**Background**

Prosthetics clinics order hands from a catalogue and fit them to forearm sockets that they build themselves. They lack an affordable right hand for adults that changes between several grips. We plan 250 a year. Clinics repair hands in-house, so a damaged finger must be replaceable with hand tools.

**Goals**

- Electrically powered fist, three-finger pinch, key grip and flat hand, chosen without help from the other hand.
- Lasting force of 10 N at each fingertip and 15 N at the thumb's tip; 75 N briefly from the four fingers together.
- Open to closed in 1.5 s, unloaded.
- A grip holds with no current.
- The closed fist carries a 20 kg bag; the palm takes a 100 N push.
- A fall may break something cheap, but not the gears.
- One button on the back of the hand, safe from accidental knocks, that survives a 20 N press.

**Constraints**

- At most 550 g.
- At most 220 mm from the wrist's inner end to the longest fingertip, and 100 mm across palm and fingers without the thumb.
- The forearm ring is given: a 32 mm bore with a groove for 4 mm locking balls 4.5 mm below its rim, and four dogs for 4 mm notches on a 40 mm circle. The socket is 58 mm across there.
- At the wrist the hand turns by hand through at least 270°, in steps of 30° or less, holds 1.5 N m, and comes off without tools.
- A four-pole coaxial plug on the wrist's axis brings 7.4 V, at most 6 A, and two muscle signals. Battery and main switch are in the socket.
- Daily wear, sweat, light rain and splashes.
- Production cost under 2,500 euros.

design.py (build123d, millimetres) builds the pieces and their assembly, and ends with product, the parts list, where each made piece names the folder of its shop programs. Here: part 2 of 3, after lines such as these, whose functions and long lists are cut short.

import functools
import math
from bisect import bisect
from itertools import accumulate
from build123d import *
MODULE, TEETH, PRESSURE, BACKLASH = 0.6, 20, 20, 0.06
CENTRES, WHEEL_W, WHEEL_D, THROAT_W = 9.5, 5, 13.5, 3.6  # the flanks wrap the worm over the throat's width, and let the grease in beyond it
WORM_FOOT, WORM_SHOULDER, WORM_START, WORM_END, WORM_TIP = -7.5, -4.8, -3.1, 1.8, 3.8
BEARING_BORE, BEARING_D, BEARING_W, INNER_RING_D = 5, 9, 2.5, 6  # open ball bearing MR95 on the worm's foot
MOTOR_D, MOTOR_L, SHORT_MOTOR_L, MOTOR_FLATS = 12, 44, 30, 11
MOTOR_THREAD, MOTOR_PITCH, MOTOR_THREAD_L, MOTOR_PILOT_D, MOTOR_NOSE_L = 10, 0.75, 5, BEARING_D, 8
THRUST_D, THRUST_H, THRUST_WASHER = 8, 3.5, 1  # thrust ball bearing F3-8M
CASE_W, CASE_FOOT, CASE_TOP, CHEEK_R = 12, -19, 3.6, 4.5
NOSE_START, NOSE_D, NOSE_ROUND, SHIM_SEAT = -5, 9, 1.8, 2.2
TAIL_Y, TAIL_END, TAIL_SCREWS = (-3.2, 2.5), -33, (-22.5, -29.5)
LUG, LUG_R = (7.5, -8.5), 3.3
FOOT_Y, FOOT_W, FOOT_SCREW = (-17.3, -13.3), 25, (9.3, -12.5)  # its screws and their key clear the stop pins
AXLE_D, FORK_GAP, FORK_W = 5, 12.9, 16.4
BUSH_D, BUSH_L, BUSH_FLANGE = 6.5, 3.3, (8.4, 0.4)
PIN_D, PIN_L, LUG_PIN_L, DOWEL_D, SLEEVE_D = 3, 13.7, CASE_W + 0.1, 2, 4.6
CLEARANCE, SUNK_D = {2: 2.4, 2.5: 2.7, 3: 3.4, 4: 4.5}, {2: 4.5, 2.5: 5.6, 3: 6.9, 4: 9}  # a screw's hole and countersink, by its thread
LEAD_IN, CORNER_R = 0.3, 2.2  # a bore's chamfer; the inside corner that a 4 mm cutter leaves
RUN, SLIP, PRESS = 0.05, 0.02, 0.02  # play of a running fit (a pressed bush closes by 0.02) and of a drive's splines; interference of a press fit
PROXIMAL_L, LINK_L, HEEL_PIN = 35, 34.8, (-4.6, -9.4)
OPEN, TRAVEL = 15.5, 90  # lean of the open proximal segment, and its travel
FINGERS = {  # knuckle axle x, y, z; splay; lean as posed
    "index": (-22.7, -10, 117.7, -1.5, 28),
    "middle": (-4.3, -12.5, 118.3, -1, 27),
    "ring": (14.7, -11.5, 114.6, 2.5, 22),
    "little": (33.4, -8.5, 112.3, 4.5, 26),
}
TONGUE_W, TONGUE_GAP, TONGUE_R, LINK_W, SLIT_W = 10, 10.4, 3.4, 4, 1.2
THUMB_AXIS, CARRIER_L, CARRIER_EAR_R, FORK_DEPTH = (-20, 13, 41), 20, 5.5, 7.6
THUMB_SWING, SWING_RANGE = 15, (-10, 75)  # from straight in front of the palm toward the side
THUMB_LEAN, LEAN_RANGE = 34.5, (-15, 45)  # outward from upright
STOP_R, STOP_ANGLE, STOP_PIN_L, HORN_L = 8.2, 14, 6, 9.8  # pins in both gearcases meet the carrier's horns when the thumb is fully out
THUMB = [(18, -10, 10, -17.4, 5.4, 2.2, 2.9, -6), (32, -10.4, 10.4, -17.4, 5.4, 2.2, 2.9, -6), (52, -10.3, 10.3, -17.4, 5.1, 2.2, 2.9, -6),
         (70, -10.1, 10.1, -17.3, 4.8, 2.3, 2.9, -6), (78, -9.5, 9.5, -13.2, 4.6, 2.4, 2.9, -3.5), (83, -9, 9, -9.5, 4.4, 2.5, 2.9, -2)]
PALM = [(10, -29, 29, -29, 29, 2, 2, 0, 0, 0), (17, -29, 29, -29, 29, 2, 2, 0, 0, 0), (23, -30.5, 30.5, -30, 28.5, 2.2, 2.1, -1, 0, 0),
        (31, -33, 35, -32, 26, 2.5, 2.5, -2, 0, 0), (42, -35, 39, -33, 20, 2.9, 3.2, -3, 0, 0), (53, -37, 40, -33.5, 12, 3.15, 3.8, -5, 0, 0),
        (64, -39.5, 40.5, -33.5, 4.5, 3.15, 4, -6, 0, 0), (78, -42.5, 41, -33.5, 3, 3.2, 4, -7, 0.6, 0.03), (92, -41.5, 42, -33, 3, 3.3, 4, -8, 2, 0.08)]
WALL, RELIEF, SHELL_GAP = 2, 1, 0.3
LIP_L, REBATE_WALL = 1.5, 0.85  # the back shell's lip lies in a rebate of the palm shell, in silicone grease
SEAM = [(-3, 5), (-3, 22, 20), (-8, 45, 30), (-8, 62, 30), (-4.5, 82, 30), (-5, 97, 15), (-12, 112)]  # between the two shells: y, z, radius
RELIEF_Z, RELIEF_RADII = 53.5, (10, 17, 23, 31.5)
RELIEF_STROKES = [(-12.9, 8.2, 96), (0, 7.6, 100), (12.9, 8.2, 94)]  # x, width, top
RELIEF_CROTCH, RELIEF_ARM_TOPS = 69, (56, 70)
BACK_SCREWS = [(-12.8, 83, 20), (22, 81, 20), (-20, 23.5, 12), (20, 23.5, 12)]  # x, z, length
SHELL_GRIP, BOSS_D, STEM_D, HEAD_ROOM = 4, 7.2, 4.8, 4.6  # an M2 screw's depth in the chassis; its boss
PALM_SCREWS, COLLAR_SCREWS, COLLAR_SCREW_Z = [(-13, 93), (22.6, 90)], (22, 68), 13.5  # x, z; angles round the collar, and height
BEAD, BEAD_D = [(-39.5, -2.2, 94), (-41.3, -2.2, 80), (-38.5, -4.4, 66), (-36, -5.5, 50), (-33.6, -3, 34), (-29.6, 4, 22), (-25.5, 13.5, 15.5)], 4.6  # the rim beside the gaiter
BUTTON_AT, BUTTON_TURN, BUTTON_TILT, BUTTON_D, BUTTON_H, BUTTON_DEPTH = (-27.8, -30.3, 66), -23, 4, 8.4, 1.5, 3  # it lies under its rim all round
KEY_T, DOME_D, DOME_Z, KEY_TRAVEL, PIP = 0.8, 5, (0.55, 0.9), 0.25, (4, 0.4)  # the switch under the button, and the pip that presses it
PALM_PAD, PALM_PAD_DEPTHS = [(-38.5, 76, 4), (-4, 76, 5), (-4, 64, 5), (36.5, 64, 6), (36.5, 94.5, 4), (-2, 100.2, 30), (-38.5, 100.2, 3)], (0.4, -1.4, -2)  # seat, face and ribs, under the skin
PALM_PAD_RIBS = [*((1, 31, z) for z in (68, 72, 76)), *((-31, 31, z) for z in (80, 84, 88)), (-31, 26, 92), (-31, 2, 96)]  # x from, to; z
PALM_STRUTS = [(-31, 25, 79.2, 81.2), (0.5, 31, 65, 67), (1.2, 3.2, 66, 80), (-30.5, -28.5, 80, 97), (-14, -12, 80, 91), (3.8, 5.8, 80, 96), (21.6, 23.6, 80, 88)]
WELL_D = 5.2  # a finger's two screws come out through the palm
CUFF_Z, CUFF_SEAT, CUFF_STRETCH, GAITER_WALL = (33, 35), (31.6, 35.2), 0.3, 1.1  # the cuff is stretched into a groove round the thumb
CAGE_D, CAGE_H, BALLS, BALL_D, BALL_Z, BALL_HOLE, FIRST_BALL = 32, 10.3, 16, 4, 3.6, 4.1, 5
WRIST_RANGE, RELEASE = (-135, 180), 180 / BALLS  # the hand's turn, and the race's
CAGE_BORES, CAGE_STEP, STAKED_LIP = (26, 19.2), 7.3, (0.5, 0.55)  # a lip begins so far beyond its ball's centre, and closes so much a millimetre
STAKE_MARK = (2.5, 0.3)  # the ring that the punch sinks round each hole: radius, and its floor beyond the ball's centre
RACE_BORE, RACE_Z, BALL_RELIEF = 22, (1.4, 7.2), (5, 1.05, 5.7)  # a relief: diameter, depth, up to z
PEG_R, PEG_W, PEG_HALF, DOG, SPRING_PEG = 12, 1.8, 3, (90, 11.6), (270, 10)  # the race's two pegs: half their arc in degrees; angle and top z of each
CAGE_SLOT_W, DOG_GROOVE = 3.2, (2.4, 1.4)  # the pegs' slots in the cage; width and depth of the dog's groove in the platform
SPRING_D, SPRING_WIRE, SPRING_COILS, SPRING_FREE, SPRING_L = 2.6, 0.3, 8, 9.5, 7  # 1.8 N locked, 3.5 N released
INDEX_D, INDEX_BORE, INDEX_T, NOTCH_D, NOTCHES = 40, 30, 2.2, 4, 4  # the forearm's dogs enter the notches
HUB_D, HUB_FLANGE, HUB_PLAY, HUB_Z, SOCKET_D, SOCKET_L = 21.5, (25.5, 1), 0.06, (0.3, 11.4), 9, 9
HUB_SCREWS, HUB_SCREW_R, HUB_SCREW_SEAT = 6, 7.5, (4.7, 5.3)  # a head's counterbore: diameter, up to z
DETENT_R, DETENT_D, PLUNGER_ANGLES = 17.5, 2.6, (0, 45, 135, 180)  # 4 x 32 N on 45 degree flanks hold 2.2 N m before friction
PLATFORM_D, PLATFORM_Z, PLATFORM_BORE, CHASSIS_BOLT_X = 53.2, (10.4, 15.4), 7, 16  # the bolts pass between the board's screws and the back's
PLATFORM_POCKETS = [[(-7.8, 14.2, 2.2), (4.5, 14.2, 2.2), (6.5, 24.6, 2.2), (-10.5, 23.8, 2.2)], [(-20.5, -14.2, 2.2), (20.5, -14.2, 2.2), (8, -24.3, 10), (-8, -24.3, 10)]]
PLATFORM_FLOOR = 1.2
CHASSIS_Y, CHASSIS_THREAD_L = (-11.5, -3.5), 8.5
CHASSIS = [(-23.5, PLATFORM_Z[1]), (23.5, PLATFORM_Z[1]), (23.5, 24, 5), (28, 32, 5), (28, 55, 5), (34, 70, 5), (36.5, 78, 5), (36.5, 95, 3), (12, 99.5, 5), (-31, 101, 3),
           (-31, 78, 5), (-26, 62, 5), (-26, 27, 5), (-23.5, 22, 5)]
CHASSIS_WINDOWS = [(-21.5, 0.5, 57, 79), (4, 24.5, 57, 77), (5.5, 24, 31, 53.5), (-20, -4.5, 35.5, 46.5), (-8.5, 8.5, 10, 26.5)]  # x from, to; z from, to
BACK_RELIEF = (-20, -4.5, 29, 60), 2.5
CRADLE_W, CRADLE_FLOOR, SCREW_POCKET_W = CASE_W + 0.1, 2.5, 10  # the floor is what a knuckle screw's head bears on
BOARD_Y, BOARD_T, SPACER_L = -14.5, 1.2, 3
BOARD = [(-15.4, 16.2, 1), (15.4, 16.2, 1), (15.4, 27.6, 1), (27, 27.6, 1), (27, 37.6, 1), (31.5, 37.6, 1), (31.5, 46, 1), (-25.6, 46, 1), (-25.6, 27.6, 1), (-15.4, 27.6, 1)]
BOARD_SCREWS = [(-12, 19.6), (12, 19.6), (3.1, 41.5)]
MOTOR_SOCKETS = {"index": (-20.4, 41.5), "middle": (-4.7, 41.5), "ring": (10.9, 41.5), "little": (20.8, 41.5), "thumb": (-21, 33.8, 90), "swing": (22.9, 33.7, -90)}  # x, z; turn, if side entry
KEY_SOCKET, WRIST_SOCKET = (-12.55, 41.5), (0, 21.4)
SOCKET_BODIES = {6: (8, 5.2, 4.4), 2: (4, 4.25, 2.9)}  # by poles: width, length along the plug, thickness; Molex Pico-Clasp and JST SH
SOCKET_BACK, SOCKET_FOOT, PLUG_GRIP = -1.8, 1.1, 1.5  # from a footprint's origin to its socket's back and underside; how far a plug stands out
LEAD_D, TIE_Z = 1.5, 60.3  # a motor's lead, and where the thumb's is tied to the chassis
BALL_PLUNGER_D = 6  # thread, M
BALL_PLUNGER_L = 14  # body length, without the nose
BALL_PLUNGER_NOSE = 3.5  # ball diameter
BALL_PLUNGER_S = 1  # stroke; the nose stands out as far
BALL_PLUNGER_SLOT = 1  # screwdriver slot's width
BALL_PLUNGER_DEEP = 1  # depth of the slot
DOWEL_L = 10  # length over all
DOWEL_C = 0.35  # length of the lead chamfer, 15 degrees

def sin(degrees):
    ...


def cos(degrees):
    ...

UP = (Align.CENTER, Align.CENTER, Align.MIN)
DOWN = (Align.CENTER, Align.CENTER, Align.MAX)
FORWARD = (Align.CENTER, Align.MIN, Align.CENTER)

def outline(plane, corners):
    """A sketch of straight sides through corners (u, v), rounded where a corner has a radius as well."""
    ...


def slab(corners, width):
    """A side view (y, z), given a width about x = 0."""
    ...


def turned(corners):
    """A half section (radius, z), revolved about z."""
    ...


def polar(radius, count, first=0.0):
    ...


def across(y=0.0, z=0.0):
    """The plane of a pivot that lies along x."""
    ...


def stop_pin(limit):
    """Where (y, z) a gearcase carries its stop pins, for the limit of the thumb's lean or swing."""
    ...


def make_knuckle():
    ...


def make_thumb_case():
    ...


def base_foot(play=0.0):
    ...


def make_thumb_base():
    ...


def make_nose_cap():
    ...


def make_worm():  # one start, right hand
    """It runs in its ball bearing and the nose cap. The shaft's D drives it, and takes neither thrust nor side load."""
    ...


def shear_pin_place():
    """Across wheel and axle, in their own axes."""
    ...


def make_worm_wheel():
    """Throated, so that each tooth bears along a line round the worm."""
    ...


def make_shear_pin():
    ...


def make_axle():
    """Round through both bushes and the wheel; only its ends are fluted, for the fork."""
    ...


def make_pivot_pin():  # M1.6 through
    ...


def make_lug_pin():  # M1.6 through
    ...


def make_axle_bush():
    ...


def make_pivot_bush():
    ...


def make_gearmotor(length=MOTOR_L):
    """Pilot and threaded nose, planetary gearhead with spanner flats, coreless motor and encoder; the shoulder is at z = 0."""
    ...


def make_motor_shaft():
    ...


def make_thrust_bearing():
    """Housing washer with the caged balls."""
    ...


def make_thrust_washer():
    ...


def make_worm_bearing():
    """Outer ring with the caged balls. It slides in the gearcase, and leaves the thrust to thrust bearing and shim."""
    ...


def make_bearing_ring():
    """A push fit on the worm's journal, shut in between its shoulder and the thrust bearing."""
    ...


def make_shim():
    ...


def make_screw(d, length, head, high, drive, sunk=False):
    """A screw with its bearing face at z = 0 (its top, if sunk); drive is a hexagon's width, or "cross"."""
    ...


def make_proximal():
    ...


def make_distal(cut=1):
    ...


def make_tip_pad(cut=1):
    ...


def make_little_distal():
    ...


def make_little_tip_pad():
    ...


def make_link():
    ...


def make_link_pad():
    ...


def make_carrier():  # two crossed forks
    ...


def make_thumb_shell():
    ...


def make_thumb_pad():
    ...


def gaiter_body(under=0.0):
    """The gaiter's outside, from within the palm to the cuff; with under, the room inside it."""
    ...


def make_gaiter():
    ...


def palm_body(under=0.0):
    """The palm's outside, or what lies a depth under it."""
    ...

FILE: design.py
def relief():
    """The sunk panel on the back: a disc inside a U with three strokes, and a band round it."""
    disc, u, inner, outer = RELIEF_RADII
    band = outer - inner
    with BuildSketch(Plane.XZ.offset(15)) as sketch:
        with Locations((0, RELIEF_Z)):
            Circle(outer)
            Circle(inner, mode=Mode.SUBTRACT)
            Rectangle(2 * outer, outer, align=(Align.CENTER, Align.MIN), mode=Mode.SUBTRACT)
            Circle(u)
            Rectangle(2 * u, RELIEF_CROTCH - RELIEF_Z, align=(Align.CENTER, Align.MIN))
        with Locations((band / 2 - outer, RELIEF_Z)):
            Circle(band / 2)
        for x, width, top in [*RELIEF_STROKES, (outer - band / 2, band, RELIEF_ARM_TOPS[1])]:
            SlotCenterPoint((x, (RELIEF_Z + top - width / 2) / 2), (x, RELIEF_Z), width)
        with Locations((0, RELIEF_Z)):
            Circle(disc, mode=Mode.SUBTRACT)
    return sketch.sketch


def from_back(x, y, z):
    """A plane that faces out of the back of the hand."""
    return Plane((x, y, z), x_dir=(1, 0, 0), z_dir=(0, -1, 0))


def from_palm(x, y, z):
    return Plane((x, y, z), x_dir=(1, 0, 0), z_dir=(0, 1, 0))


def button_place():
    return Plane(BUTTON_AT, x_dir=(0, 0, 1), z_dir=(sin(BUTTON_TURN), -cos(BUTTON_TURN), 0)).location * Rot(0, -BUTTON_TILT, 0) * Pos(0, 0, -BUTTON_DEPTH)


def well_places():
    return [from_palm(place.position.X, CHASSIS_Y[1], place.position.Z) for finger in FINGERS for place in knuckle_screw_places(finger)]


def collar_screw_places(radius=PALM[0][2] - 0.2):
    return [Plane((0, 0, COLLAR_SCREW_Z), z_dir=(cos(a), sin(a), 0)).offset(radius).location for a in COLLAR_SCREWS]


@functools.cache
def shell():
    """Both shells in one: the wall with its screw bosses, and the openings for the knuckles."""
    r = CASE_W / 2 + SHELL_GAP
    with BuildPart() as room:
        add(palm_body(WALL))
        with Locations(*[from_back(x, CHASSIS_Y[0] + SHELL_GRIP - length + 1.5, z) for x, z, length in BACK_SCREWS], *[from_palm(x, CHASSIS_Y[1], z) for x, z in PALM_SCREWS]):
            Cylinder(BOSS_D / 2, 20, align=UP, mode=Mode.SUBTRACT)
        with Locations(button_place() * Pos(0, 0, -1.4)):
            Cylinder(BUTTON_D / 2 + 1.8, 6, align=UP, mode=Mode.SUBTRACT)
        for strut in PALM_STRUTS:
            extrude(outline(Plane.XZ.offset(-CHASSIS_Y[1]), rectangle(*strut, 0.5)), -10, mode=Mode.SUBTRACT)
        with Locations(*well_places()):
            Cylinder(WELL_D / 2 + 1.3, 10, align=UP, mode=Mode.SUBTRACT)
        with Locations(*collar_screw_places(PLATFORM_D / 2)):
            Cylinder(BOSS_D / 2 + 1, 3, align=UP, mode=Mode.SUBTRACT)
    with BuildPart() as opening:
        extrude(outline(Plane.XY.offset(CASE_FOOT - 3), [(-r, -CENTRES - r, r - 0.05), (r, -CENTRES - r, r - 0.05), (r, CHEEK_R + SHELL_GAP), (-r, CHEEK_R + SHELL_GAP)]), 20)
        add(slab([(-1, 0), (-1, -12.6), (6, -12.6, 4), (16, -15), (16, 0)], 2 * r + 1.8))  # room for the lug, and for the link in a fist
    with BuildPart() as part:
        add(palm_body())
        add(room.part, mode=Mode.SUBTRACT)
        add([knuckle_place(finger) * opening.part for finger in FINGERS], mode=Mode.SUBTRACT)
    return part.part


def back_side():
    return slab([*SEAM, (-50, SEAM[-1][1]), (-50, SEAM[0][1])], 120)


def lap(length, under):
    """The inner part of the wall, along the seam and a length beyond it."""
    with BuildPart() as part:
        add(slab([*((y + length, *rest) for y, *rest in SEAM), *((y - WALL, z) for y, z, *_ in SEAM[::-1])], 120))
        add(palm_body(under), mode=Mode.INTERSECT)
        add(palm_body(WALL + GAITER_WALL), mode=Mode.SUBTRACT)
    return part.part


def make_back_shell():
    with BuildPart() as panel:
        extrude(relief(), 25)
        add(palm_body(RELIEF), mode=Mode.SUBTRACT)
    with BuildPart() as half:
        add(lap(LIP_L, RELIEF))
        with Locations(*[knuckle_place(finger) for finger in FINGERS]):  # the lip breaks off where it must pass a knuckle
            Box(CASE_W + SHELL_GAP, CASE_W, SHELL_GAP - 2 * CASE_FOOT, align=FORWARD, mode=Mode.SUBTRACT)
        add(back_side())
    with BuildPart() as part:
        add(shell())
        add(half.part, mode=Mode.INTERSECT)
        add(gaiter_body(), mode=Mode.SUBTRACT)
        add(panel.part, mode=Mode.SUBTRACT)
        for x, z, length in BACK_SCREWS:
            with Locations(from_back(x, CHASSIS_Y[0], z)):
                Cylinder(STEM_D / 2, length - SHELL_GRIP - 1, align=UP)
        with Locations(*[from_back(x, CHASSIS_Y[0] + SHELL_GRIP - length, z) for x, z, length in BACK_SCREWS]):
            Cylinder(HEAD_ROOM / 2, 12, align=UP, mode=Mode.SUBTRACT)
            Cylinder(CLEARANCE[2] / 2, 20, align=DOWN, mode=Mode.SUBTRACT)
        with Locations(button_place()):
            Cylinder(BUTTON_D / 2 + 0.5, 6, align=UP, mode=Mode.SUBTRACT)
            with Locations((1.6 - BUTTON_D / 2, 0)):
                Box(3.2, 4.6, 4, mode=Mode.SUBTRACT)  # way for the key's plug
        wide, long, thick = SOCKET_BODIES[6]
        with Locations(*[socket_place(*MOTOR_SOCKETS[name]) * Pos(0, SOCKET_BACK, thick / 2) for name in ("thumb", "swing")]):
            Box(wide + SHELL_GAP, long + PLUG_GRIP + SHELL_GAP, thick + SHELL_GAP, align=FORWARD, mode=Mode.SUBTRACT)  # room for the corners of the outer plugs
    return part.part


def palm_layer(sketch, top):
    """What a sketch covers of the gripping side, from the pad's seat up to a depth under the skin."""
    with BuildPart() as part:
        extrude(sketch, 20, dir=(0, 1, 0))
        add(palm_body(top), mode=Mode.INTERSECT)
        add(palm_body(PALM_PAD_DEPTHS[0]), mode=Mode.SUBTRACT)
    return part.part


def make_palm_shell():
    path, sizes = Edge.make_spline([Vector(p) for p in BEAD]), [0.2, 0.6, 0.85, *[1] * 8, 0.8, 0.2]
    with BuildPart() as bead:
        for k, size in enumerate(sizes):
            with BuildSketch(Plane(path @ (t := k / (len(sizes) - 1)), x_dir=(path % t).cross(Vector(0, 1, 0)), z_dir=path % t)):
                Circle(size * BEAD_D / 2)
        loft()
        add(palm_body(RELIEF), mode=Mode.SUBTRACT)
    with BuildSketch(Plane.XZ.offset(8)) as seat:
        add(outline(Plane.XY, PALM_PAD))
        offset(amount=0.2)
    with BuildPart() as part:
        add(shell())
        add(bead.part)
        add(back_side(), mode=Mode.SUBTRACT)
        add(lap(LIP_L + SHELL_GAP, REBATE_WALL), mode=Mode.SUBTRACT)
        add(gaiter_body(), mode=Mode.SUBTRACT)
        add(palm_layer(seat.sketch, PALM_PAD_DEPTHS[2]), mode=Mode.SUBTRACT)
        with Locations(*[from_palm(x, CHASSIS_Y[1] + 2, z) for x, z in PALM_SCREWS]):
            Cylinder(HEAD_ROOM / 2, 12, align=UP, mode=Mode.SUBTRACT)
            Cylinder(CLEARANCE[2] / 2, 3, align=DOWN, mode=Mode.SUBTRACT)
        with Locations(*well_places()):
            Cylinder(WELL_D / 2, 12, align=UP, mode=Mode.SUBTRACT)
        with Locations(*collar_screw_places()):
            CounterSinkHole(CLEARANCE[2] / 2, SUNK_D[2] / 2, 4, 90)
    return part.part


def make_palm_pad():
    _, face, crest = PALM_PAD_DEPTHS
    with BuildSketch(Plane.XZ.offset(8)) as ribs:
        for left, right, z in PALM_PAD_RIBS:
            SlotCenterPoint(((left + right) / 2, z), (left, z), 2.2)
    with BuildPart() as part:
        extrude(ribs.sketch, 20, dir=(0, 1, 0))
        add(palm_body(crest), mode=Mode.INTERSECT)
        add(palm_body(), mode=Mode.SUBTRACT)
        add(palm_layer(outline(Plane.XZ.offset(8), PALM_PAD), face))
    return part.part


def make_button():
    pip, lift = PIP
    return turned([(0, 0), (pip / 2, 0), (pip / 2, lift), (BUTTON_D / 2, lift), (BUTTON_D / 2, BUTTON_H, 0.4), (0, BUTTON_H)])


def make_key():
    floor, r = DOME_Z[0] - KEY_TRAVEL, (DOME_D + RUN) / 2
    return turned([(0, 0), (BUTTON_D / 2, 0), (BUTTON_D / 2, KEY_T), (r, KEY_T), (r, floor), (0, floor)])


def make_key_dome():
    low, high = DOME_Z
    return turned([(0, low), (DOME_D / 2, low), (DOME_D / 2, high), (0, high)])


def tie_place():
    """Middle of the chassis's outer edge beside the thumb."""
    return Pos(CHASSIS[-2][0], sum(CHASSIS_Y) / 2, TIE_Z)


def make_cable_tie():
    bar, half = CHASSIS_WINDOWS[0][0] - CHASSIS[-2][0], (CHASSIS_Y[1] - CHASSIS_Y[0]) / 2
    with BuildPart() as part:
        extrude(outline(Plane.XY, rectangle(-LEAD_D - 0.8, bar + 0.8, -half - 0.8, half + 0.8, 1)), 0.9, both=True)
        with Locations(((bar - LEAD_D) / 2, 0)):
            Box(bar + LEAD_D, 2 * half, 2, mode=Mode.SUBTRACT)
        with Locations((bar + 2, 0)):
            Box(3, 3.6, 3.4)
    return part.part


def rectangle(x0, x1, z0, z1, radius):
    return [(x0, z0, radius), (x1, z0, radius), (x1, z1, radius), (x0, z1, radius)]


def under_tail(finger, width, end):
    """A pocket in the chassis that follows a knuckle's tail: its corners (x, z)."""
    corners = [(knuckle_place(finger) * Pos(x, 0, z)).position for x, z, _ in rectangle(-width / 2, width / 2, end, -10, 0)]
    return [(p.X, p.Z, CORNER_R) for p in corners]


def chassis_pockets():
    """Pockets in the back face and in the front face: name, corners (x, z) and depth."""
    back, front = CHASSIS_Y
    floors = {finger: FINGERS[finger][1] + TAIL_Y[1] for finger in FINGERS}
    foot = [(THUMB_AXIS[0] - z, THUMB_AXIS[2] + x, r) for x, z, r in base_foot(0.05)]
    return ([("the relief", rectangle(*BACK_RELIEF[0], CORNER_R), BACK_RELIEF[1]),
             *((f"the {finger} finger's cradle", under_tail(finger, CRADLE_W, TAIL_END - CORNER_R), y - back) for finger, y in floors.items())],
            [("the thumb base's seat", foot, front - THUMB_AXIS[1] - FOOT_Y[0]),
             *((f"the {finger} finger's screw seats", under_tail(finger, SCREW_POCKET_W, TAIL_END - 10), front - y - CRADLE_FLOOR) for finger, y in floors.items() if y + CRADLE_FLOOR < front)])


def knuckle_screw_places(finger):
    return [knuckle_place(finger) * from_palm(0, TAIL_Y[1] + CRADLE_FLOOR, z).location for z in TAIL_SCREWS]


def chassis_threads():
    """Tapped through the plate: x, z, diameter."""
    return [*((x, z, 2) for x, z, *_ in BACK_SCREWS + PALM_SCREWS + BOARD_SCREWS), *((THUMB_AXIS[0] - FOOT_SCREW[1], THUMB_AXIS[2] + side * FOOT_SCREW[0], 3) for side in (-1, 1))]


def chassis_bolts():
    return [(side * CHASSIS_BOLT_X, sum(CHASSIS_Y) / 2) for side in (-1, 1)]


def blind_thread(d, pitch, depth):
    """A tapped hole that runs down from z = 0, with the tap drill's hole beyond it."""
    drilled = depth + 3 * pitch
    return turned([(0, 0), (d / 2, 0), (d / 2, -depth), ((d - pitch) / 2, -depth), ((d - pitch) / 2, -drilled), (0, -drilled - 0.18 * (d - pitch))])


def make_chassis():
    back, front = CHASSIS_Y
    with BuildPart() as part:
        extrude(outline(Plane.XZ.offset(-front), CHASSIS), front - back)
        for window in CHASSIS_WINDOWS:
            extrude(outline(Plane.XZ, rectangle(*window, CORNER_R)), 20, mode=Mode.SUBTRACT)
        for y, inward, pockets in zip(CHASSIS_Y, (-1, 1), chassis_pockets()):
            for _, corners, depth in pockets:
                extrude(outline(Plane.XZ.offset(-y), corners), inward * depth, mode=Mode.SUBTRACT)
        with Locations(*[place for finger in FINGERS for place in knuckle_screw_places(finger)]):
            Cylinder(CLEARANCE[2.5] / 2, 10, mode=Mode.SUBTRACT)
        for x, z, d in chassis_threads():
            with Locations(from_back(x, 0, z)):
                Cylinder(d / 2, 30, mode=Mode.SUBTRACT)
        add([Pos(x, y, PLATFORM_Z[1]) * Rot(180, 0, 0) * blind_thread(4, 0.7, CHASSIS_THREAD_L) for x, y in chassis_bolts()], mode=Mode.SUBTRACT)
    return part.part


def make_board():
    with BuildPart() as part:
        extrude(outline(Plane.XY, BOARD), BOARD_T)
        with Locations(*BOARD_SCREWS):
            Cylinder(2.2 / 2, 10, mode=Mode.SUBTRACT)
    return part.part


def make_spacer():
    return turned([(1.1, 0), (2, 0), (2, SPACER_L), (1.1, SPACER_L)])


def make_socket(poles):
    """It lies on z = 0, and its mouth faces +y."""
    wide, long, thick = SOCKET_BODIES[poles]
    with BuildPart() as part:
        with Locations((0, SOCKET_BACK, thick / 2)):
            Box(wide, long, thick, align=FORWARD)
            with Locations((0, 1.5, 0)):
                Box(wide - 1.1, long, thick - 1.1, align=FORWARD, mode=Mode.SUBTRACT)
    return part.part


def make_plug(poles):
    wide, long, thick = SOCKET_BODIES[poles]
    with BuildPart() as part:
        with Locations((0, SOCKET_BACK + 1.5, thick / 2)):
            Box(wide - 1.1 + PRESS, long - 1, thick - 1.1, align=FORWARD)
        with Locations((0, SOCKET_BACK + long + SLIP, thick / 2)):
            Box(wide - 0.4, PLUG_GRIP - SLIP, thick - 0.3, align=FORWARD)
    return part.part


def make_wrist_socket():
    """Molex CLIK-Mate, six poles, top entry."""
    with BuildPart() as part:
        Box(13, 6, 6.5, align=UP)
        with Locations((0, 0, 2)):
            Box(10, 4, 5, align=UP, mode=Mode.SUBTRACT)
    return part.part


def make_wrist_plug():
    with BuildPart() as part:
        with Locations((0, 0, 2)):
            Box(10 + PRESS, 4, 6, align=UP)
    return part.part


# ---------------------------------------------------------------- wrist


def ball_places():
    radius = (CAGE_BORES[0] - RUN + BALL_D) / 2 + 0.01
    return [Rot(0, 0, 360 * k / BALLS + FIRST_BALL) * across().location * Pos(BALL_Z, 0, radius) for k in range(BALLS)]


def peg_way(z, start, end, width=PEG_W):
    """An arc slot whose ends a peg of the race meets with its middle at start and at end; a peg itself, if they are the same."""
    beyond = PEG_HALF - math.degrees((width - PEG_W) / 2 / PEG_R)
    with BuildSketch(Plane.XY.offset(z)) as sketch:
        with BuildLine(mode=Mode.PRIVATE):
            arc = CenterArc((0, 0), PEG_R, start - beyond, end - start + 2 * beyond)
        SlotArc(arc, width)
    return sketch.sketch


def spring_angle():
    """Where the middle of the race's spring lies."""
    return SPRING_PEG[0] + PEG_HALF + math.degrees(math.asin((SPRING_L + PEG_W) / 2 / PEG_R))


def spring_place():
    return Rot(0, 0, spring_angle()) * Pos(PEG_R - (CAGE_SLOT_W - SPRING_D) / 2 + SLIP, -SPRING_L / 2, CAGE_STEP + SPRING_D / 2) * Rot(-90, 0, 0)


def cage_slots():
    """The dog's slot stops the race both ways. The other holds the second peg and its spring, which seats in the round end."""
    seat = math.degrees(math.asin((SPRING_L - math.sqrt(CAGE_SLOT_W**2 - SPRING_D**2)) / 2 / PEG_R) + (CAGE_SLOT_W - PEG_W) / 2 / PEG_R) - PEG_HALF
    return [peg_way(CAGE_H, DOG[0], DOG[0] + RELEASE, CAGE_SLOT_W), peg_way(CAGE_H, SPRING_PEG[0] - 2, spring_angle() + seat, CAGE_SLOT_W)]


def cage_section():
    r, (wide, narrow), seat, shoulder = CAGE_D / 2, (d / 2 for d in CAGE_BORES), INDEX_BORE / 2 + PRESS, CAGE_H - INDEX_T
    return [(wide + LEAD_IN, 0), (r - 0.5, 0), (r, 0.5), (r, shoulder), (seat, shoulder), (seat, CAGE_H - LEAD_IN), (seat - LEAD_IN, CAGE_H),
            (narrow, CAGE_H), (narrow, CAGE_STEP), (wide, CAGE_STEP), (wide, LEAD_IN)]


def make_ball_cage(staked=True):
    """Each ball slides 1 mm in its hole, whose mouth is staked over to keep it."""
    with BuildPart() as part:
        add(turned(cage_section()))
        with Locations(*ball_places()), Locations((0, 0, RUN)):
            Cylinder(BALL_HOLE / 2, BALL_D, align=DOWN, mode=Mode.SUBTRACT)
            if staked:
                add(turned([(0, 0), (BALL_HOLE / 2, 0), (BALL_HOLE / 2, STAKED_LIP[0]), (BALL_HOLE / 2 - STAKED_LIP[1], STAKED_LIP[0] + 1), (0, STAKED_LIP[0] + 1)]), mode=Mode.SUBTRACT)
                add(turned([STAKE_MARK, *((STAKE_MARK[0] + side * STAKED_LIP[1], STAKE_MARK[1] + 1) for side in (1, -1))]), mode=Mode.SUBTRACT)
            else:
                Cylinder(BALL_HOLE / 2, BALL_D, align=UP, mode=Mode.SUBTRACT)
        for slot in cage_slots():
            extrude(slot, CAGE_STEP - CAGE_H - 0.1, mode=Mode.SUBTRACT)
    return part.part


def make_index_ring():
    """The hardened detent track; its notches key the coupling to the forearm."""
    with BuildPart() as part:
        with Locations((0, 0, CAGE_H)):
            Cylinder(INDEX_D / 2, INDEX_T, align=DOWN)
            Cylinder(INDEX_BORE / 2, INDEX_T, align=DOWN, mode=Mode.SUBTRACT)
            with Locations(*polar(DETENT_R, BALLS)):
                Cone(0, DETENT_D / 2, DETENT_D / 2, align=DOWN, mode=Mode.SUBTRACT)
            with Locations(*polar(INDEX_D / 2, NOTCHES, RELEASE)):
                Cylinder(NOTCH_D / 2, INDEX_T, align=DOWN, mode=Mode.SUBTRACT)
    return part.part


def race_section(top, grinding=0.0):
    bore, r, low = RACE_BORE / 2, (CAGE_BORES[0] - RUN) / 2 + grinding, RACE_Z[0]
    return [(bore, top), (r, top), (r, low), (bore, low)]


def ball_reliefs():
    d, depth, _ = BALL_RELIEF
    return polar((CAGE_BORES[0] - RUN + d) / 2 - depth, BALLS, FIRST_BALL - RELEASE)


def make_ball_race():
    """The hardened cam behind the locking balls. It runs in the cage and clears the hub, so that no load drags it open."""
    with BuildPart() as part:
        add(turned(race_section(RACE_Z[1])))
        with Locations(*ball_reliefs()):
            Cylinder(BALL_RELIEF[0] / 2, BALL_RELIEF[2], align=UP, mode=Mode.SUBTRACT)
        for angle, top in (DOG, SPRING_PEG):
            extrude(peg_way(RACE_Z[1], angle, angle), top - RACE_Z[1])
    return part.part


def make_race_spring():
    r = SPRING_D / 2
    return turned([(r - SPRING_WIRE, 0), (r, 0), (r, SPRING_L), (r - SPRING_WIRE, SPRING_L)])


def hub_section():
    (low, high), r, neck, step, (flange, thick) = HUB_Z, HUB_D / 2, (CAGE_BORES[1] - HUB_PLAY) / 2, CAGE_STEP - 0.02, HUB_FLANGE
    return [(neck - LEAD_IN, high), (neck, high - LEAD_IN), (neck, step), (r, step), (r, low + thick), (flange / 2, low + thick), (flange / 2, low),
            (SOCKET_D / 2, low), (SOCKET_D / 2, low + SOCKET_L), (PLATFORM_BORE / 2, low + SOCKET_L), (PLATFORM_BORE / 2, high)]


def hub_screws():
    return polar(HUB_SCREW_R, HUB_SCREWS)


def plungers():
    return [(DETENT_R * cos(a), DETENT_R * sin(a)) for a in PLUNGER_ANGLES]


def make_wrist_hub():
    with BuildPart() as part:
        add(turned(hub_section()))
        with Locations(*hub_screws()):
            Cylinder(CLEARANCE[2.5] / 2, 30, mode=Mode.SUBTRACT)
            Cylinder(HUB_SCREW_SEAT[0] / 2, HUB_SCREW_SEAT[1], align=UP, mode=Mode.SUBTRACT)
    return part.part


def dog_groove():
    """One end stops the hand; the other takes the race's dog along through the last half click."""
    return peg_way(PLATFORM_Z[0], DOG[0] + RELEASE - WRIST_RANGE[1], DOG[0] - WRIST_RANGE[0], DOG_GROOVE[0])


def make_platform():
    (low, high), r, bore, pilot = PLATFORM_Z, PLATFORM_D / 2, PLATFORM_BORE / 2, CAGE_BORES[1] / 2
    with BuildPart() as part:
        add(turned([(pilot, low), (r - 0.3, low), (r, low + 0.3), (r, high), (bore, high), (bore, HUB_Z[1]), (pilot, HUB_Z[1])]))
        extrude(dog_groove(), DOG_GROOVE[1], mode=Mode.SUBTRACT)
        with Locations(*hub_screws()):
            Cylinder(2.5 / 2, 40, mode=Mode.SUBTRACT)  # M2.5
        with Locations(*[Pos(x, y, low) * Rot(180, 0, 0) for x, y in chassis_bolts()]):
            CounterSinkHole(CLEARANCE[4] / 2, SUNK_D[4] / 2, counter_sink_angle=90)
        for pocket in PLATFORM_POCKETS:
            extrude(outline(Plane.XY.offset(low + PLATFORM_FLOOR), pocket), high - low, mode=Mode.SUBTRACT)
        with Locations(*plungers()):
            Cylinder(BALL_PLUNGER_D / 2, 40, mode=Mode.SUBTRACT)  # M6
        add([place * blind_thread(2, 0.4, 5) for place in collar_screw_places(r)], mode=Mode.SUBTRACT)
    return part.part


def make_coaxial_socket():
    """Four ring contacts in a stepped bore, for the forearm's coaxial plug; its neck guides the lead through the platform."""
    r, neck, top = SOCKET_D / 2 - 0.04, PLATFORM_BORE / 2 - 0.1, PLATFORM_Z[1] - HUB_Z[0]
    return turned([(3, 0), (r, 0), (r, SOCKET_L - 0.5), (r - 0.5, SOCKET_L), (neck, SOCKET_L), (neck, top, 0.8), (0, top), (0, 7.5), (2, 7.5), (2, 4), (3, 4)])


def make_ball():
    with BuildPart() as part:
        Sphere(BALL_D / 2)
    return part.part


def make_ball_plunger_body():
    r = BALL_PLUNGER_NOSE / 2
    lip = 0.12 * r
    mouth = math.sqrt(r * r - max(0, r - BALL_PLUNGER_S - lip) ** 2) + 0.02
    with BuildPart() as part:
        with Locations((0, 0, -BALL_PLUNGER_L / 2)):
            Cylinder(BALL_PLUNGER_D / 2, BALL_PLUNGER_L)
        chamfer(part.edges().filter_by(GeomType.CIRCLE), 0.08 * BALL_PLUNGER_D)
        with Locations((0, 0, -lip / 2)):
            Cylinder(mouth, lip, mode=Mode.SUBTRACT)  # rolled in, keeps the ball
        with Locations((0, 0, -lip - 0.3 * BALL_PLUNGER_L)):
            Cylinder(r + 0.05, 0.6 * BALL_PLUNGER_L, mode=Mode.SUBTRACT)  # room for the spring
        with Locations((0, 0, BALL_PLUNGER_DEEP / 2 - BALL_PLUNGER_L)):
            Box(2 * BALL_PLUNGER_D, BALL_PLUNGER_SLOT, BALL_PLUNGER_DEEP, mode=Mode.SUBTRACT)
    return part.part


def make_ball_plunger_ball():
    with BuildPart() as ball:
        with Locations((0, 0, BALL_PLUNGER_S - BALL_PLUNGER_NOSE / 2)):
            Sphere(BALL_PLUNGER_NOSE / 2)
    return ball.part


def make_dowel(length=DOWEL_L):
    with BuildPart() as pin:
        with Locations((0, 0, DOWEL_C)):
            Cylinder(DOWEL_D / 2, length - DOWEL_C, align=UP)
        fillet(pin.edges().sort_by(Axis.Z)[-1], 0.08 * DOWEL_D)  # the end that is struck
        Cone(DOWEL_D / 2 - DOWEL_C * math.tan(math.radians(15)), DOWEL_D / 2, DOWEL_C, align=UP)  # the lead
    return pin.part


# ---------------------------------------------------------------- places


def knuckle_place(finger):
    x, y, z, splay, _ = FINGERS[finger]
    return Pos(x, y, z) * Rot(0, splay, 0)


def four_bar(lean):
    """Places of proximal segment, distal segment and link on their knuckle."""
    y, z, heel = PROXIMAL_L * sin(lean), PROXIMAL_L * cos(lean), math.hypot(*HEEL_PIN)
    span = math.dist((y, z), LUG)
    to_pin = math.degrees(math.atan2(LUG[0] - y, LUG[1] - z) + math.acos((span**2 + heel**2 - LINK_L**2) / (2 * span * heel)))
    link = math.degrees(math.atan2(y + heel * sin(to_pin) - LUG[0], z + heel * cos(to_pin) - LUG[1]))
    return Rot(-lean, 0, 0), Pos(0, y, z) * Rot(math.degrees(math.atan2(*HEEL_PIN)) - to_pin, 0, 0), Pos(0, *LUG) * Rot(-link, 0, 0)


def base_place():
    return Plane(THUMB_AXIS, x_dir=(0, 0, 1), z_dir=(-1, 0, 0)).location


def carrier_place():
    return Pos(THUMB_AXIS) * Rot(0, 0, THUMB_SWING)


def thumb_place():
    """The thumb's own axes: z from its axle to its tip, y toward its pad."""
    return carrier_place() * Pos(0, CARRIER_L, 0) * Rot(-THUMB_LEAN, 0, 0) * Rot(0, 0, 180)


def socket_place(x, z, turn=None):
    """A socket stands with its mouth to the back of the hand, or lies at the board's edge if it has a turn."""
    return from_back(x, BOARD_Y - BOARD_T, z).location * (Pos(0, -SOCKET_FOOT, -SOCKET_BACK) * Rot(90, 180, 0) if turn is None else Rot(0, 0, turn))


def both_ends(place, width, y=0.0, z=0.0):
    """Places on a pivot at either side, facing outward."""
    return [place * Plane((side * width / 2, y, z), x_dir=(0, 1, 1), z_dir=(side, 0, 0)).location for side in (-1, 1)]


def point(place, *at):
    return [round(v, 3) for v in (place * Pos(*at)).position]


def way(place, *along):
    return [round(v, 5) for v in ((place * Pos(*along)).position - place.position).normalized()]


def copies(piece, count, first=1):
    return [f"{piece}-{k}" for k in range(first, first + count)]


if __name__ == "__main__":
    # Each drive: the place of its gearcase, and the angle of its output from the nose toward the gripping side.
    drives = {**{f: (knuckle_place(f), FINGERS[f][4]) for f in FINGERS}, "thumb": (thumb_place() * Rot(0, 180, 0), 90 - THUMB_LEAN), "swing": (base_place(), 90 - THUMB_SWING)}
    cases = [case for case, _ in drives.values()]
    bores = [case * Pos(0, -CENTRES, 0) for case in cases]
    worms = [place * Rot(0, 0, -TEETH * angle) for place, (_, angle) in zip(bores, drives.values())]
    wheels = [case * Rot(-angle, 0, 0) * across().location for case, angle in drives.values()]
    proximals, distals, links = zip(*[[knuckle_place(f) * place for place in four_bar(FINGERS[f][4])] for f in FINGERS])
    pins = [pin for proximal, link in zip(proximals, links) for pin in ((proximal * Pos(0, 0, PROXIMAL_L), PIN_L), (link, LUG_PIN_L))]
    sockets = [socket_place(*MOTOR_SOCKETS[name]) for name in drives]
    stop_pins = [place for case, limits in zip(cases[4:], (LEAN_RANGE, SWING_RANGE)) for place in both_ends(case, FORK_W - 2 * STOP_PIN_L, *stop_pin(limits[1]))]
    wrist_socket = from_palm(WRIST_SOCKET[0], BOARD_Y, WRIST_SOCKET[1]).location
    detents = [Pos(x, y, PLATFORM_Z[0]) * Rot(180, 0, 0) for x, y in plungers()]
    pressed_in = round(CAGE_H - PLATFORM_Z[0] - DETENT_D / 2 + BALL_PLUNGER_S + BALL_PLUNGER_NOSE / 2 * (math.sqrt(2) - 1), 2)  # a plunger's ball, seated in its dimple
    thrust_z = CASE_FOOT + MOTOR_NOSE_L

    knuckle, proximal, distal, tip_pad, link, link_pad = make_knuckle(), make_proximal(), make_distal(), make_tip_pad(), make_link(), make_link_pad()
    gearmotor, shaft, worm, wheel, axle, cap = make_gearmotor(), make_motor_shaft(), make_worm(), make_worm_wheel(), make_axle(), make_nose_cap()
    thrust, washer, bush, sleeve, pin, ball = make_thrust_bearing(), make_thrust_washer(), make_axle_bush(), make_pivot_bush(), make_pivot_pin(), make_ball()
    socket, plug, dowel, lug_pin, shear_pin = make_socket(6), make_plug(6), make_dowel(), make_lug_pin(), make_shear_pin()
    axle_screw, pin_screw, hub_screw = make_screw(2.5, 4, 6.5, 0.7, "cross"), make_screw(1.6, 4, 4, 0.7, 1.3), make_screw(2.5, 10, 4.5, 2.5, 2)
    knuckle_screw, short_screw = make_screw(2.5, 8, 4.7, 1.4, 1.5), make_screw(2, 8, 3.8, 2, 1.5)
    back_screws = [from_back(x, CHASSIS_Y[0] + SHELL_GRIP - length, z).location * make_screw(2, length, 3.8, 2, 1.5) for x, z, length in BACK_SCREWS]

    assembly = Compound(children=[
        Location() * make_ball_cage(),  # Ball cage-1
        Location() * make_index_ring(),  # Index ring-1
        *[place * ball for place in ball_places()],  # Locking ball
        Location() * make_wrist_hub(),  # Wrist hub-1
        Location() * make_ball_race(),  # Ball race-1
        spring_place() * make_race_spring(),  # Race spring-1
        Pos(0, 0, HUB_Z[0]) * make_coaxial_socket(),  # Coaxial socket-1
        Location() * make_platform(),  # Wrist platform-1
        *[Pos(x, y, HUB_SCREW_SEAT[1]) * Rot(180, 0, 0) * hub_screw for x, y in hub_screws()],  # Hub screw
        *[place * make_ball_plunger_body() for place in detents],  # Ball plunger
        *[place * Pos(0, 0, -pressed_in) * make_ball_plunger_ball() for place in detents],  # Plunger ball
        Location() * make_chassis(),  # Chassis-1
        *[Pos(x, y, PLATFORM_Z[0] + 0.02) * Rot(180, 0, 0) * make_screw(4, 12, 8.96, 2.48, 2.5, True) for x, y in chassis_bolts()],  # Chassis screw
        *[place * knuckle for place in cases[:4]],  # Knuckle mount
        *[place * knuckle_screw for f in FINGERS for place in knuckle_screw_places(f)],  # Knuckle screw
        cases[4] * make_thumb_case(),  # Thumb gearcase-1
        cases[5] * make_thumb_base(),  # Thumb base-1
        *[cases[5] * from_palm(side * FOOT_SCREW[0], FOOT_Y[1], FOOT_SCREW[1]).location * make_screw(3, 8, 5.5, 3, 2.5) for side in (-1, 1)],  # Base screw
        *[place * Pos(0, 0, CASE_FOOT) * gearmotor for place in bores[:5]],  # Gearmotor
        bores[5] * Pos(0, 0, CASE_FOOT) * make_gearmotor(SHORT_MOTOR_L),  # Swing gearmotor-1
        *[place * Pos(0, 0, CASE_FOOT) * shaft for place in worms[:5]],  # Gearmotor shaft
        worms[5] * Pos(0, 0, CASE_FOOT) * shaft,  # Swing gearmotor shaft-1
        *[place * Pos(0, 0, thrust_z) * thrust for place in bores],  # Thrust bearing
        *[place * Pos(0, 0, thrust_z + THRUST_H - THRUST_WASHER) * washer for place in worms],  # Thrust bearing washer
        *[place * worm for place in worms],  # Worm
        *[place * Pos(0, 0, WORM_SHOULDER - BEARING_W) * make_worm_bearing() for place in bores],  # Worm bearing
        *[place * Pos(0, 0, WORM_SHOULDER - BEARING_W) * make_bearing_ring() for place in worms],  # Worm bearing inner ring
        *[place * Pos(0, 0, SHIM_SEAT) * make_shim() for place in bores],  # Shim ring
        *[place * cap for place in bores],  # Nose cap
        *[place * wheel for place in wheels],  # Worm wheel
        *[place * axle for place in wheels],  # Axle
        *[place * shear_pin_place() * shear_pin for place in wheels],  # Shear pin
        *[place * bush for case in cases for place in both_ends(case, CASE_W)],  # Axle bush
        *[place * axle_screw for case in cases for place in both_ends(case, FORK_W)],  # Axle screw
        *[place * proximal for place in proximals],  # Proximal segment
        *[place * distal for place in distals[:3]],  # Distal segment
        *[place * tip_pad for place in distals[:3]],  # Fingertip pad
        distals[3] * make_little_distal(),  # Little distal segment-1
        distals[3] * make_little_tip_pad(),  # Little fingertip pad-1
        *[place * across().location * sleeve for place in distals],  # Pivot bush
        *[place * across(*HEEL_PIN).offset(-TONGUE_W / 2).location * dowel for place in distals],  # Link dowel
        *[place * link for place in links],  # Coupling link
        *[place * link_pad for place in links],  # Proximal pad
        *[place * across(0, PROXIMAL_L).location * pin for place in proximals],  # Pivot pin
        *[place * across().location * lug_pin for place in links],  # Lug pin
        *[end * pin_screw for place, length in pins for end in both_ends(place, length)],  # Pin screw
        *[place * make_dowel(STOP_PIN_L) for place in stop_pins],  # Stop pin
        carrier_place() * make_carrier(),  # Thumb carrier-1
        thumb_place() * make_thumb_shell(),  # Thumb shell-1
        thumb_place() * make_thumb_pad(),  # Thumb pad-1
        *[thumb_place() * from_palm(0, THUMB[0][4] - 0.3, -z).location * make_screw(2.5, 8, 5.6, 1.55, 1.5, True) for z in TAIL_SCREWS],  # Thumb screw
        Location() * make_gaiter(),  # Thumb gaiter-1
        from_back(0, BOARD_Y, 0).location * make_board(),  # Control board-1
        *[from_back(x, CHASSIS_Y[0], z).location * make_spacer() for x, z in BOARD_SCREWS],  # Spacer
        *[from_back(x, BOARD_Y - BOARD_T, z).location * short_screw for x, z in BOARD_SCREWS],  # Board screw
        *[place * socket for place in sockets[:4]],  # Finger socket
        *[place * socket for place in sockets[4:]],  # Thumb socket
        *[place * plug for place in sockets],  # Motor plug
        socket_place(*KEY_SOCKET) * make_socket(2),  # Key socket-1
        socket_place(*KEY_SOCKET) * make_plug(2),  # Key plug-1
        wrist_socket * make_wrist_socket(),  # Supply socket-1
        wrist_socket * make_wrist_plug(),  # Supply plug-1
        tie_place() * make_cable_tie(),  # Cable tie-1
        Location() * make_palm_shell(),  # Palm shell-1
        *[from_palm(x, CHASSIS_Y[1] + 2, z).location * make_screw(2, 6, 3.8, 2, 1.5) for x, z in PALM_SCREWS],  # Palm screw
        *[place * make_screw(2, 6, 4.48, 1.24, 1.3, True) for place in collar_screw_places()],  # Collar screw
        Location() * make_palm_pad(),  # Palm pad-1
        Location() * make_back_shell(),  # Back shell-1
        *back_screws[:2],  # Upper back screw
        *back_screws[2:],  # Lower back screw
        button_place() * make_key(),  # Dome switch-1
        button_place() * make_key_dome(),  # Switch dome-1
        button_place() * Pos(0, 0, DOME_Z[1]) * make_button(),  # Button-1
    ])

    def put(names, place, along, travel):
        return {"put": names, "from": way(place, *along), "travel": travel}

    def from_both_sides(piece, first, place):
        return [put([f"{piece}-{first + k}"], place, (side, 0, 0), 6) for k, side in enumerate((-1, 1))]

    bodies = {"wrist coupling": ["Ball cage-1", "Index ring-1", "Race spring-1"],
              "race": ["Ball race-1"],
              "palm": ["Chassis-1", "Wrist hub-1", "Coaxial socket-1", "Wrist platform-1", "Thumb base-1", "Control board-1", "Key socket-1", "Key plug-1", "Supply socket-1",
                       "Supply plug-1", "Palm shell-1", "Palm pad-1", "Back shell-1", "Dome switch-1", "Cable tie-1", *copies("Stop pin", 2, 3),
                       *(name for piece, count in (("Hub screw", HUB_SCREWS), ("Ball plunger", 4), ("Chassis screw", 2), ("Knuckle mount", 4), ("Knuckle screw", 8), ("Base screw", 2),
                                                   ("Spacer", 3), ("Board screw", 3), ("Finger socket", 4), ("Thumb socket", 2), ("Motor plug", 6), ("Palm screw", 2), ("Collar screw", 2),
                                                   ("Upper back screw", 2), ("Lower back screw", 2)) for name in copies(piece, count))],
              "button": ["Switch dome-1", "Button-1"],
              "thumb carrier": ["Thumb carrier-1", "Thumb gaiter-1"],
              "thumb": ["Thumb gearcase-1", "Thumb shell-1", "Thumb pad-1", *copies("Thumb screw", 2), *copies("Stop pin", 2)]}
    joints = [{"name": "wrist", "type": "hinge", "on": "wrist coupling", "moves": "palm", "at": [0, 0, BALL_Z], "axis": [0, 0, 1], "range": WRIST_RANGE, "holds_by": ["Plunger ball-1", "Index ring-1"]},
              {"name": "release", "type": "hinge", "on": "wrist coupling", "moves": "race", "at": [0, 0, BALL_Z], "axis": [0, 0, 1], "range": [0, RELEASE]},
              {"name": "swing", "type": "hinge", "on": "palm", "moves": "thumb carrier", "at": THUMB_AXIS, "axis": [0, 0, -1], "range": [THUMB_SWING - a for a in SWING_RANGE[::-1]]},
              {"name": "thumb", "type": "hinge", "on": "thumb carrier", "moves": "thumb", "at": point(cases[4], 0, 0, 0), "axis": way(cases[4], 1, 0, 0),
               "range": [THUMB_LEAN - a for a in LEAN_RANGE[::-1]]},
              {"name": "button", "type": "slide", "on": "palm", "moves": "button", "at": point(button_place(), 0, 0, KEY_T), "axis": way(button_place(), 0, 0, -1), "range": [0, KEY_TRAVEL],
               "holds_by": ["Switch dome-1", "Dome switch-1"]}]
    # Index ring, bushes, nose caps and dowels are pressed in with retaining compound: their thin walls bear no more interference
    joins = [["Index ring-1", "Ball cage-1", "press"], ["Coaxial socket-1", "Wrist hub-1", "glue"], ["Thumb pad-1", "Thumb shell-1", "glue"], ["Palm pad-1", "Palm shell-1", "glue"],
             ["Thumb gaiter-1", "Thumb shell-1", "press"], ["Thumb gaiter-1", "Palm shell-1", "glue"], ["Dome switch-1", "Back shell-1", "glue"],
             ["Button-1", "Switch dome-1", "glue"], ["Cable tie-1", "Chassis-1", "tie"]]
    small_sockets = [*copies("Finger socket", 4), *copies("Thumb socket", 2), "Key socket-1"]
    for name in (*small_sockets, "Supply socket-1"):
        joins.append([name, "Control board-1", "solder"])
    # The plugs come out by hand: the small ones hold by friction ribs, the supply's by a latch
    joins += [[*pair, "press"] for pair in zip([*copies("Motor plug", 6), "Key plug-1", "Supply plug-1"], [*small_sockets, "Supply socket-1"])]
    for k, place in enumerate(detents, 1):
        bodies[f"detent {k}"] = [f"Plunger ball-{k}"]
        joints.append({"name": f"detent {k}", "type": "slide", "on": "palm", "moves": f"detent {k}", "at": point(place, 0, 0, 0), "axis": [0, 0, 1], "range": [-pressed_in, BALL_PLUNGER_S - pressed_in]})
    for k, place in enumerate(ball_places(), 1):  # the forearm's groove presses the released balls in
        bodies[f"lock {k}"] = [f"Locking ball-{k}"]
        joints.append({"name": f"lock {k}", "type": "slide", "on": "wrist coupling", "moves": f"lock {k}", "at": point(place, 0, 0, 0), "axis": way(place, 0, 0, -1),
                       "range": [0, BALL_RELIEF[1]], "after": {"wrist": WRIST_RANGE[1]}, "holds_by": "load"})
    loops, couples, groups, built = [], [], [], {}

    for k, (name, (case, angle)) in enumerate(drives.items(), 1):
        housing, on, output = {"thumb": ("Thumb gearcase-1", "thumb", "thumb carrier"), "swing": ("Thumb base-1", "palm", "thumb carrier")}.get(name, (f"Knuckle mount-{k}", "palm", f"{name} proximal"))
        motor, rotor = ("Swing gearmotor-1", "Swing gearmotor shaft-1") if name == "swing" else (f"Gearmotor-{k}", f"Gearmotor shaft-{k}")
        axis = way(case, -1, 0, 0)
        bodies[on] += [motor, f"Thrust bearing-{k}", f"Worm bearing-{k}", f"Shim ring-{k}", f"Nose cap-{k}", *copies("Axle bush", 2, 2 * k - 1)]
        bodies.setdefault(output, []).extend([f"Worm wheel-{k}", f"Axle-{k}", f"Shear pin-{k}", *copies("Axle screw", 2, 2 * k - 1)])
        bodies[f"{name} worm"] = [f"Worm-{k}", rotor, f"Thrust bearing washer-{k}", f"Worm bearing inner ring-{k}"]
        joins += [[part, housing, "press"] for part in (f"Nose cap-{k}", *copies("Axle bush", 2, 2 * k - 1))]
        joins += [[f"Shear pin-{k}", part, "press"] for part in (f"Worm wheel-{k}", f"Axle-{k}")]
        joints.append({"name": f"{name} worm", "type": "hinge", "on": on, "moves": f"{name} worm", "at": point(case, 0, -CENTRES, 0), "axis": way(case, 0, 0, 1)})
        couples.append({"follows": f"{name} worm", "drive": name, "ratio": -TEETH, "between": [f"Worm-{k}", f"Worm wheel-{k}"]})
        groups.append({"group": f"{name} worm", "steps": [{"put": [f"Worm-{k}"]}, put([f"Worm bearing-{k}", f"Worm bearing inner ring-{k}"], case, (0, 0, -1), 5)]})
        groups.append({"group": f"{name} motor", "steps": [{"put": [motor, rotor]}, put([f"Thrust bearing-{k}", f"Thrust bearing washer-{k}"], case, (0, 0, 1), 12),
                                                           put([f"@{name} worm"], case, (0, 0, 1), 8)]})
        built[name] = [{"put": [housing]}, *from_both_sides("Axle bush", 2 * k - 1, case), put([f"Nose cap-{k}"], case, (0, 0, 1), 5),
                       put([f"Shim ring-{k}"], case, (0, 0, -1), 40), put([f"@{name} motor"], case, (0, 0, -1), 40), put([f"Worm wheel-{k}"], case, (0, 1, 0), 20)]
        keyed = [put([f"Axle-{k}"], case, (1, 0, 0), 20), put([f"Shear pin-{k}"], wheels[k - 1] * shear_pin_place(), (0, 0, -1 if name in FINGERS else 1), 14),
                 *from_both_sides("Axle screw", 2 * k - 1, case)]
        if name not in FINGERS:
            first = 1 if name == "thumb" else 3
            built[name] += from_both_sides("Stop pin", first, case)
            built[f"{name} axle"] = keyed
            joins += [[stop, housing, "press"] for stop in copies("Stop pin", 2, first)]
            continue
        end, pad = ("Little distal segment-1", "Little fingertip pad-1") if name == "little" else (f"Distal segment-{k}", f"Fingertip pad-{k}")
        bodies[output] += [f"Proximal segment-{k}", f"Pivot pin-{k}", *copies("Pin screw", 2, 4 * k - 3)]
        bodies["palm"] += [f"Lug pin-{k}", *copies("Pin screw", 2, 4 * k - 1)]
        bodies[f"{name} distal"] = [end, pad, f"Pivot bush-{k}", f"Link dowel-{k}"]
        bodies[f"{name} link"] = [f"Coupling link-{k}", f"Proximal pad-{k}"]
        joins += [[pad, end, "glue"], [f"Pivot bush-{k}", end, "press"], [f"Link dowel-{k}", end, "press"], [f"Proximal pad-{k}", f"Coupling link-{k}", "glue"]]
        joints += [{"name": name, "type": "hinge", "on": "palm", "moves": output, "at": point(case, 0, 0, 0), "axis": axis, "range": [OPEN - angle, OPEN + TRAVEL - angle]},
                   {"name": f"{name} tip", "type": "hinge", "on": output, "moves": f"{name} distal", "at": point(distals[k - 1], 0, 0, 0), "axis": axis},
                   {"name": f"{name} link", "type": "hinge", "on": "palm", "moves": f"{name} link", "at": point(case, 0, *LUG), "axis": axis}]
        loops.append({"between": [f"{name} link", f"{name} distal"], "at": point(distals[k - 1], 0, *HEEL_PIN), "axis": axis})
        groups += [{"group": f"{name} link", "steps": [{"put": [f"Coupling link-{k}"]}, put([f"Proximal pad-{k}"], links[k - 1], (0, 1, 0), 12)]},
                   {"group": f"{name} tip", "steps": [{"put": [end]}, put([pad], distals[k - 1], (0, 1, 0.1), 14), put([f"Pivot bush-{k}"], case, (1, 0, 0), 13),
                                                      put([f"@{name} link"], case, (0, 0, -1), 14), put([f"Link dowel-{k}"], case, (1, 0, 0), 13)]},
                   {"group": f"{name} module", "steps": [*built[name], put([f"Proximal segment-{k}"], case, (0, 1, 1), 25), *keyed, put([f"@{name} tip"], proximals[k - 1], (0, 1, 2), 40),
                                                         put([f"Pivot pin-{k}", f"Lug pin-{k}"], case, (1, 0, 0), 16), *from_both_sides("Pin screw", 4 * k - 3, case),
                                                         *from_both_sides("Pin screw", 4 * k - 1, case)]}]

    here, up, down, palmward, backward = Location(), (0, 0, 1), (0, 0, -1), (0, 1, 0), (0, -1, 0)
    order = [*groups,
             {"group": "thumb", "steps": [*built["thumb"], put(["Thumb shell-1"], thumb_place(), up, 50), put(copies("Thumb screw", 2), thumb_place(), palmward, 10),
                                          put(["Thumb pad-1"], thumb_place(), (0, 1, 0.7), 20)]},
             {"group": "thumb base", "steps": built["swing"]},
             {"group": "platform", "steps": [{"put": ["Wrist platform-1"]}, *(put([f"Ball plunger-{k}", f"Plunger ball-{k}"], here, up, 8) for k, _ in enumerate(detents, 1))]},
             {"group": "wrist", "steps": [{"put": ["Ball cage-1"]}, put(["Index ring-1"], here, up, 4), *(put([f"Locking ball-{k}"], place, down, 6) for k, place in enumerate(ball_places(), 1)),
                                          put(["Ball race-1"], here, down, 13), put(["Race spring-1"], here, up, 5), put(["Wrist hub-1"], here, down, 13), put(["Coaxial socket-1"], here, down, 17)]},
             {"group": "board", "steps": [{"put": ["Control board-1"]}, put(small_sockets, here, backward, 5), put(["Supply socket-1"], here, palmward, 5)]},
             {"group": "back", "steps": [{"put": ["Back shell-1"]}, put(["Dome switch-1", "Switch dome-1"], button_place(), up, 6), put(["Button-1"], button_place(), up, 6)]},
             {"put": ["Chassis-1"]}, put(["@thumb base"], here, palmward, 12), put(copies("Base screw", 2), here, palmward, 30),
             put(["Thumb carrier-1"], carrier_place(), palmward, 16), *built["swing axle"],
             put(["@platform"], here, down, 12), put(copies("Chassis screw", 2), here, down, 14), put(["@wrist"], here, down, 12), put(copies("Hub screw", HUB_SCREWS), here, down, 17),
             put(copies("Spacer", 3), here, backward, 5), put(["@board"], here, backward, 16), put(copies("Board screw", 3), here, backward, 12), put(["Supply plug-1"], here, palmward, 12),
             {"put": ["Palm shell-1"], "path": [[0, 14, 0], [-9, 36, 0]]}, put(copies("Palm screw", 2), here, palmward, 12),
             *(put([f"Collar screw-{k}"], place, up, 8) for k, place in enumerate(collar_screw_places(), 1)),
             put(["@thumb"], carrier_place(), (0, 1, 0.5), 20), *built["thumb axle"], put(["Thumb gaiter-1"], thumb_place(), up, 120), {"put": ["Cable tie-1"], "in_place": "tied"},
             # A finger is changed with the back shell and the self-adhesive palm pad off: one plug, and two screws.
             *(step for k, f in enumerate(FINGERS) for step in (put([f"@{f} module"], here, backward, 45), put(copies("Knuckle screw", 2, 2 * k + 1), here, palmward, 22))),
             put(["Palm pad-1"], here, palmward, 8), *(put([f"Motor plug-{k}"], place, palmward, 5) for k, place in enumerate(sockets, 1)),
             put(["Key plug-1"], socket_place(*KEY_SOCKET), palmward, 3), put(["@back"], here, backward, 45),
             put([*copies("Upper back screw", 2), *copies("Lower back screw", 2)], here, backward, 28)]

    def made(folder, material, finish):
        return {"folder": folder, "material": material, "finish": finish}

    def bought(name, material, finish, grams, thread=None):
        threads = {"threads": [{"male": True, "d": thread[0], "pitch": thread[1], "from": [0, 0, 0], "to": [0, 0, thread[2]]}]} if thread else {}
        return {"bought": name, "material": material, "finish": finish, "grams": grams, **threads}

    def lead(d, *through):
        """A cable through (body, place, point, heading)."""
        return {"d": d, "finish": "black rubber", "through": [[on, point(place, *at), way(place, *heading)] for on, place, at, heading in through]}

    def plugged(place, poles=6):
        _, long, thick = SOCKET_BODIES[poles]
        return "palm", place, (0, SOCKET_BACK + long + PLUG_GRIP, thick / 2), backward

    def grip(share, fingers=FINGERS):
        return {f: round(OPEN + share * TRAVEL - FINGERS[f][4], 1) for f in fingers}

    long_motor = "coreless planetary gear motor 12 x 44 mm, 7.4 V, 50:1, 270 rpm, 0.17 N m, two-channel Hall encoder, piloted M10 nose with thread lock"
    short_motor = "coreless planetary gear motor 12 x 30 mm, 7.4 V, 50:1, 270 rpm, 0.063 N m, two-channel Hall encoder, piloted M10 nose with thread lock"
    thrust_name, plunger_name = "thrust ball bearing F3-8M, 3 x 8 x 3.5", "ball plunger M6 x 14, slot, steel, heavy spring 28 to 40 N, with thread lock"
    bearing_name = "deep groove ball bearing MR95, 5 x 9 x 2.5, open"
    switch_name = "sealed metal dome membrane switch 8.4 mm, self-adhesive, 4.5 N, 12 V 20 mA, with lead"
    tail, seat_z, flange_r = CASE_FOOT - MOTOR_L, WORM_SHOULDER - BEARING_W / 2, (BUSH_D + BUSH_FLANGE[0]) / 4

    product = {
        "name": "Myoelectric prosthetic hand",
        "yearly": 250,
        "pieces": {
            "Ball cage": {**made("ball_cage", "stainless steel 304", "polished steel"), "set": True},
            "Index ring": made("index_ring", "stainless steel 420", "ground steel"),
            "Race spring": made("race_spring", "stainless steel 304", "stainless steel"),
            "Wrist hub": made("wrist_hub", "aluminium 7075-T6", "dark grey anodised aluminium"),
            "Ball race": made("ball_race", "bearing steel 100Cr6", "ground steel"),
            "Wrist platform": made("wrist_platform", "aluminium 7075-T6", "aluminium"),
            "Chassis": made("chassis", "aluminium 7075-T6", "aluminium"),
            "Knuckle mount": made("knuckle_mount", "aluminium 7075-T6", "polished aluminium"),
            "Thumb gearcase": made("thumb_gearcase", "aluminium 7075-T6", "aluminium"),
            "Thumb base": made("thumb_base", "aluminium 7075-T6", "aluminium"),
            "Thumb carrier": made("thumb_carrier", "aluminium 7075-T6", "aluminium"),
            "Worm": made("worm", "case-hardening steel 16MnCr5", "blackened steel"),
            # At 52 HRC (yield 1400 MPa) one tooth bears 8.1 N m, and the shear pin gives at 7. The flanks take 1080 MPa at the rated torque and 1330 at the peak.
            "Worm wheel": made("worm_wheel", "stainless steel 420", "stainless steel"),
            "Nose cap": made("nose_cap", "phosphor bronze", "black paint"),
            "Axle": made("axle", "stainless steel 420", "stainless steel"),
            "Axle bush": made("axle_bush", "phosphor bronze", "bronze"),
            "Pivot bush": made("pivot_bush", "phosphor bronze", "bronze"),
            "Pivot pin": made("pivot_pin", "stainless steel 303", "stainless steel"),
            "Lug pin": made("lug_pin", "stainless steel 303", "stainless steel"),
            "Proximal segment": made("proximal_segment", "aluminium A356", "matt aluminium"),
            "Distal segment": made("distal_segment", "aluminium A356", "matt aluminium"),
            "Little distal segment": made("little_distal_segment", "aluminium A356", "matt aluminium"),
            "Coupling link": made("coupling_link", "aluminium 7075-T6", "polished aluminium"),
            "Fingertip pad": made("fingertip_pad", "rubber NBR", "black rubber"),
            "Little fingertip pad": made("little_fingertip_pad", "rubber NBR", "black rubber"),
            "Proximal pad": made("proximal_pad", "rubber NBR", "black rubber"),
            "Thumb pad": made("thumb_pad", "rubber NBR", "black rubber"),
            "Palm pad": made("palm_pad", "rubber NBR", "black rubber"),
            "Thumb gaiter": made("thumb_gaiter", "rubber NBR", "black rubber"),
            "Thumb shell": made("thumb_shell", "PA12", "black paint"),
            "Back shell": made("back_shell", "PA12", "black paint"),
            "Palm shell": made("palm_shell", "PA12", "black paint"),
            "Button": made("button", "PA12", "black paint"),
            "Control board": made("control_board", "FR4", "green"),
            "Gearmotor": bought(long_motor, "steel", "steel", 23, (MOTOR_THREAD, MOTOR_PITCH, MOTOR_THREAD_L)),
            "Gearmotor shaft": bought(long_motor, "steel", "steel", 1),
            "Swing gearmotor": bought(short_motor, "steel", "steel", 16, (MOTOR_THREAD, MOTOR_PITCH, MOTOR_THREAD_L)),
            "Swing gearmotor shaft": bought(short_motor, "steel", "steel", 1),
            "Thrust bearing": bought(thrust_name, "bearing steel 100Cr6", "ground steel", 0.55),
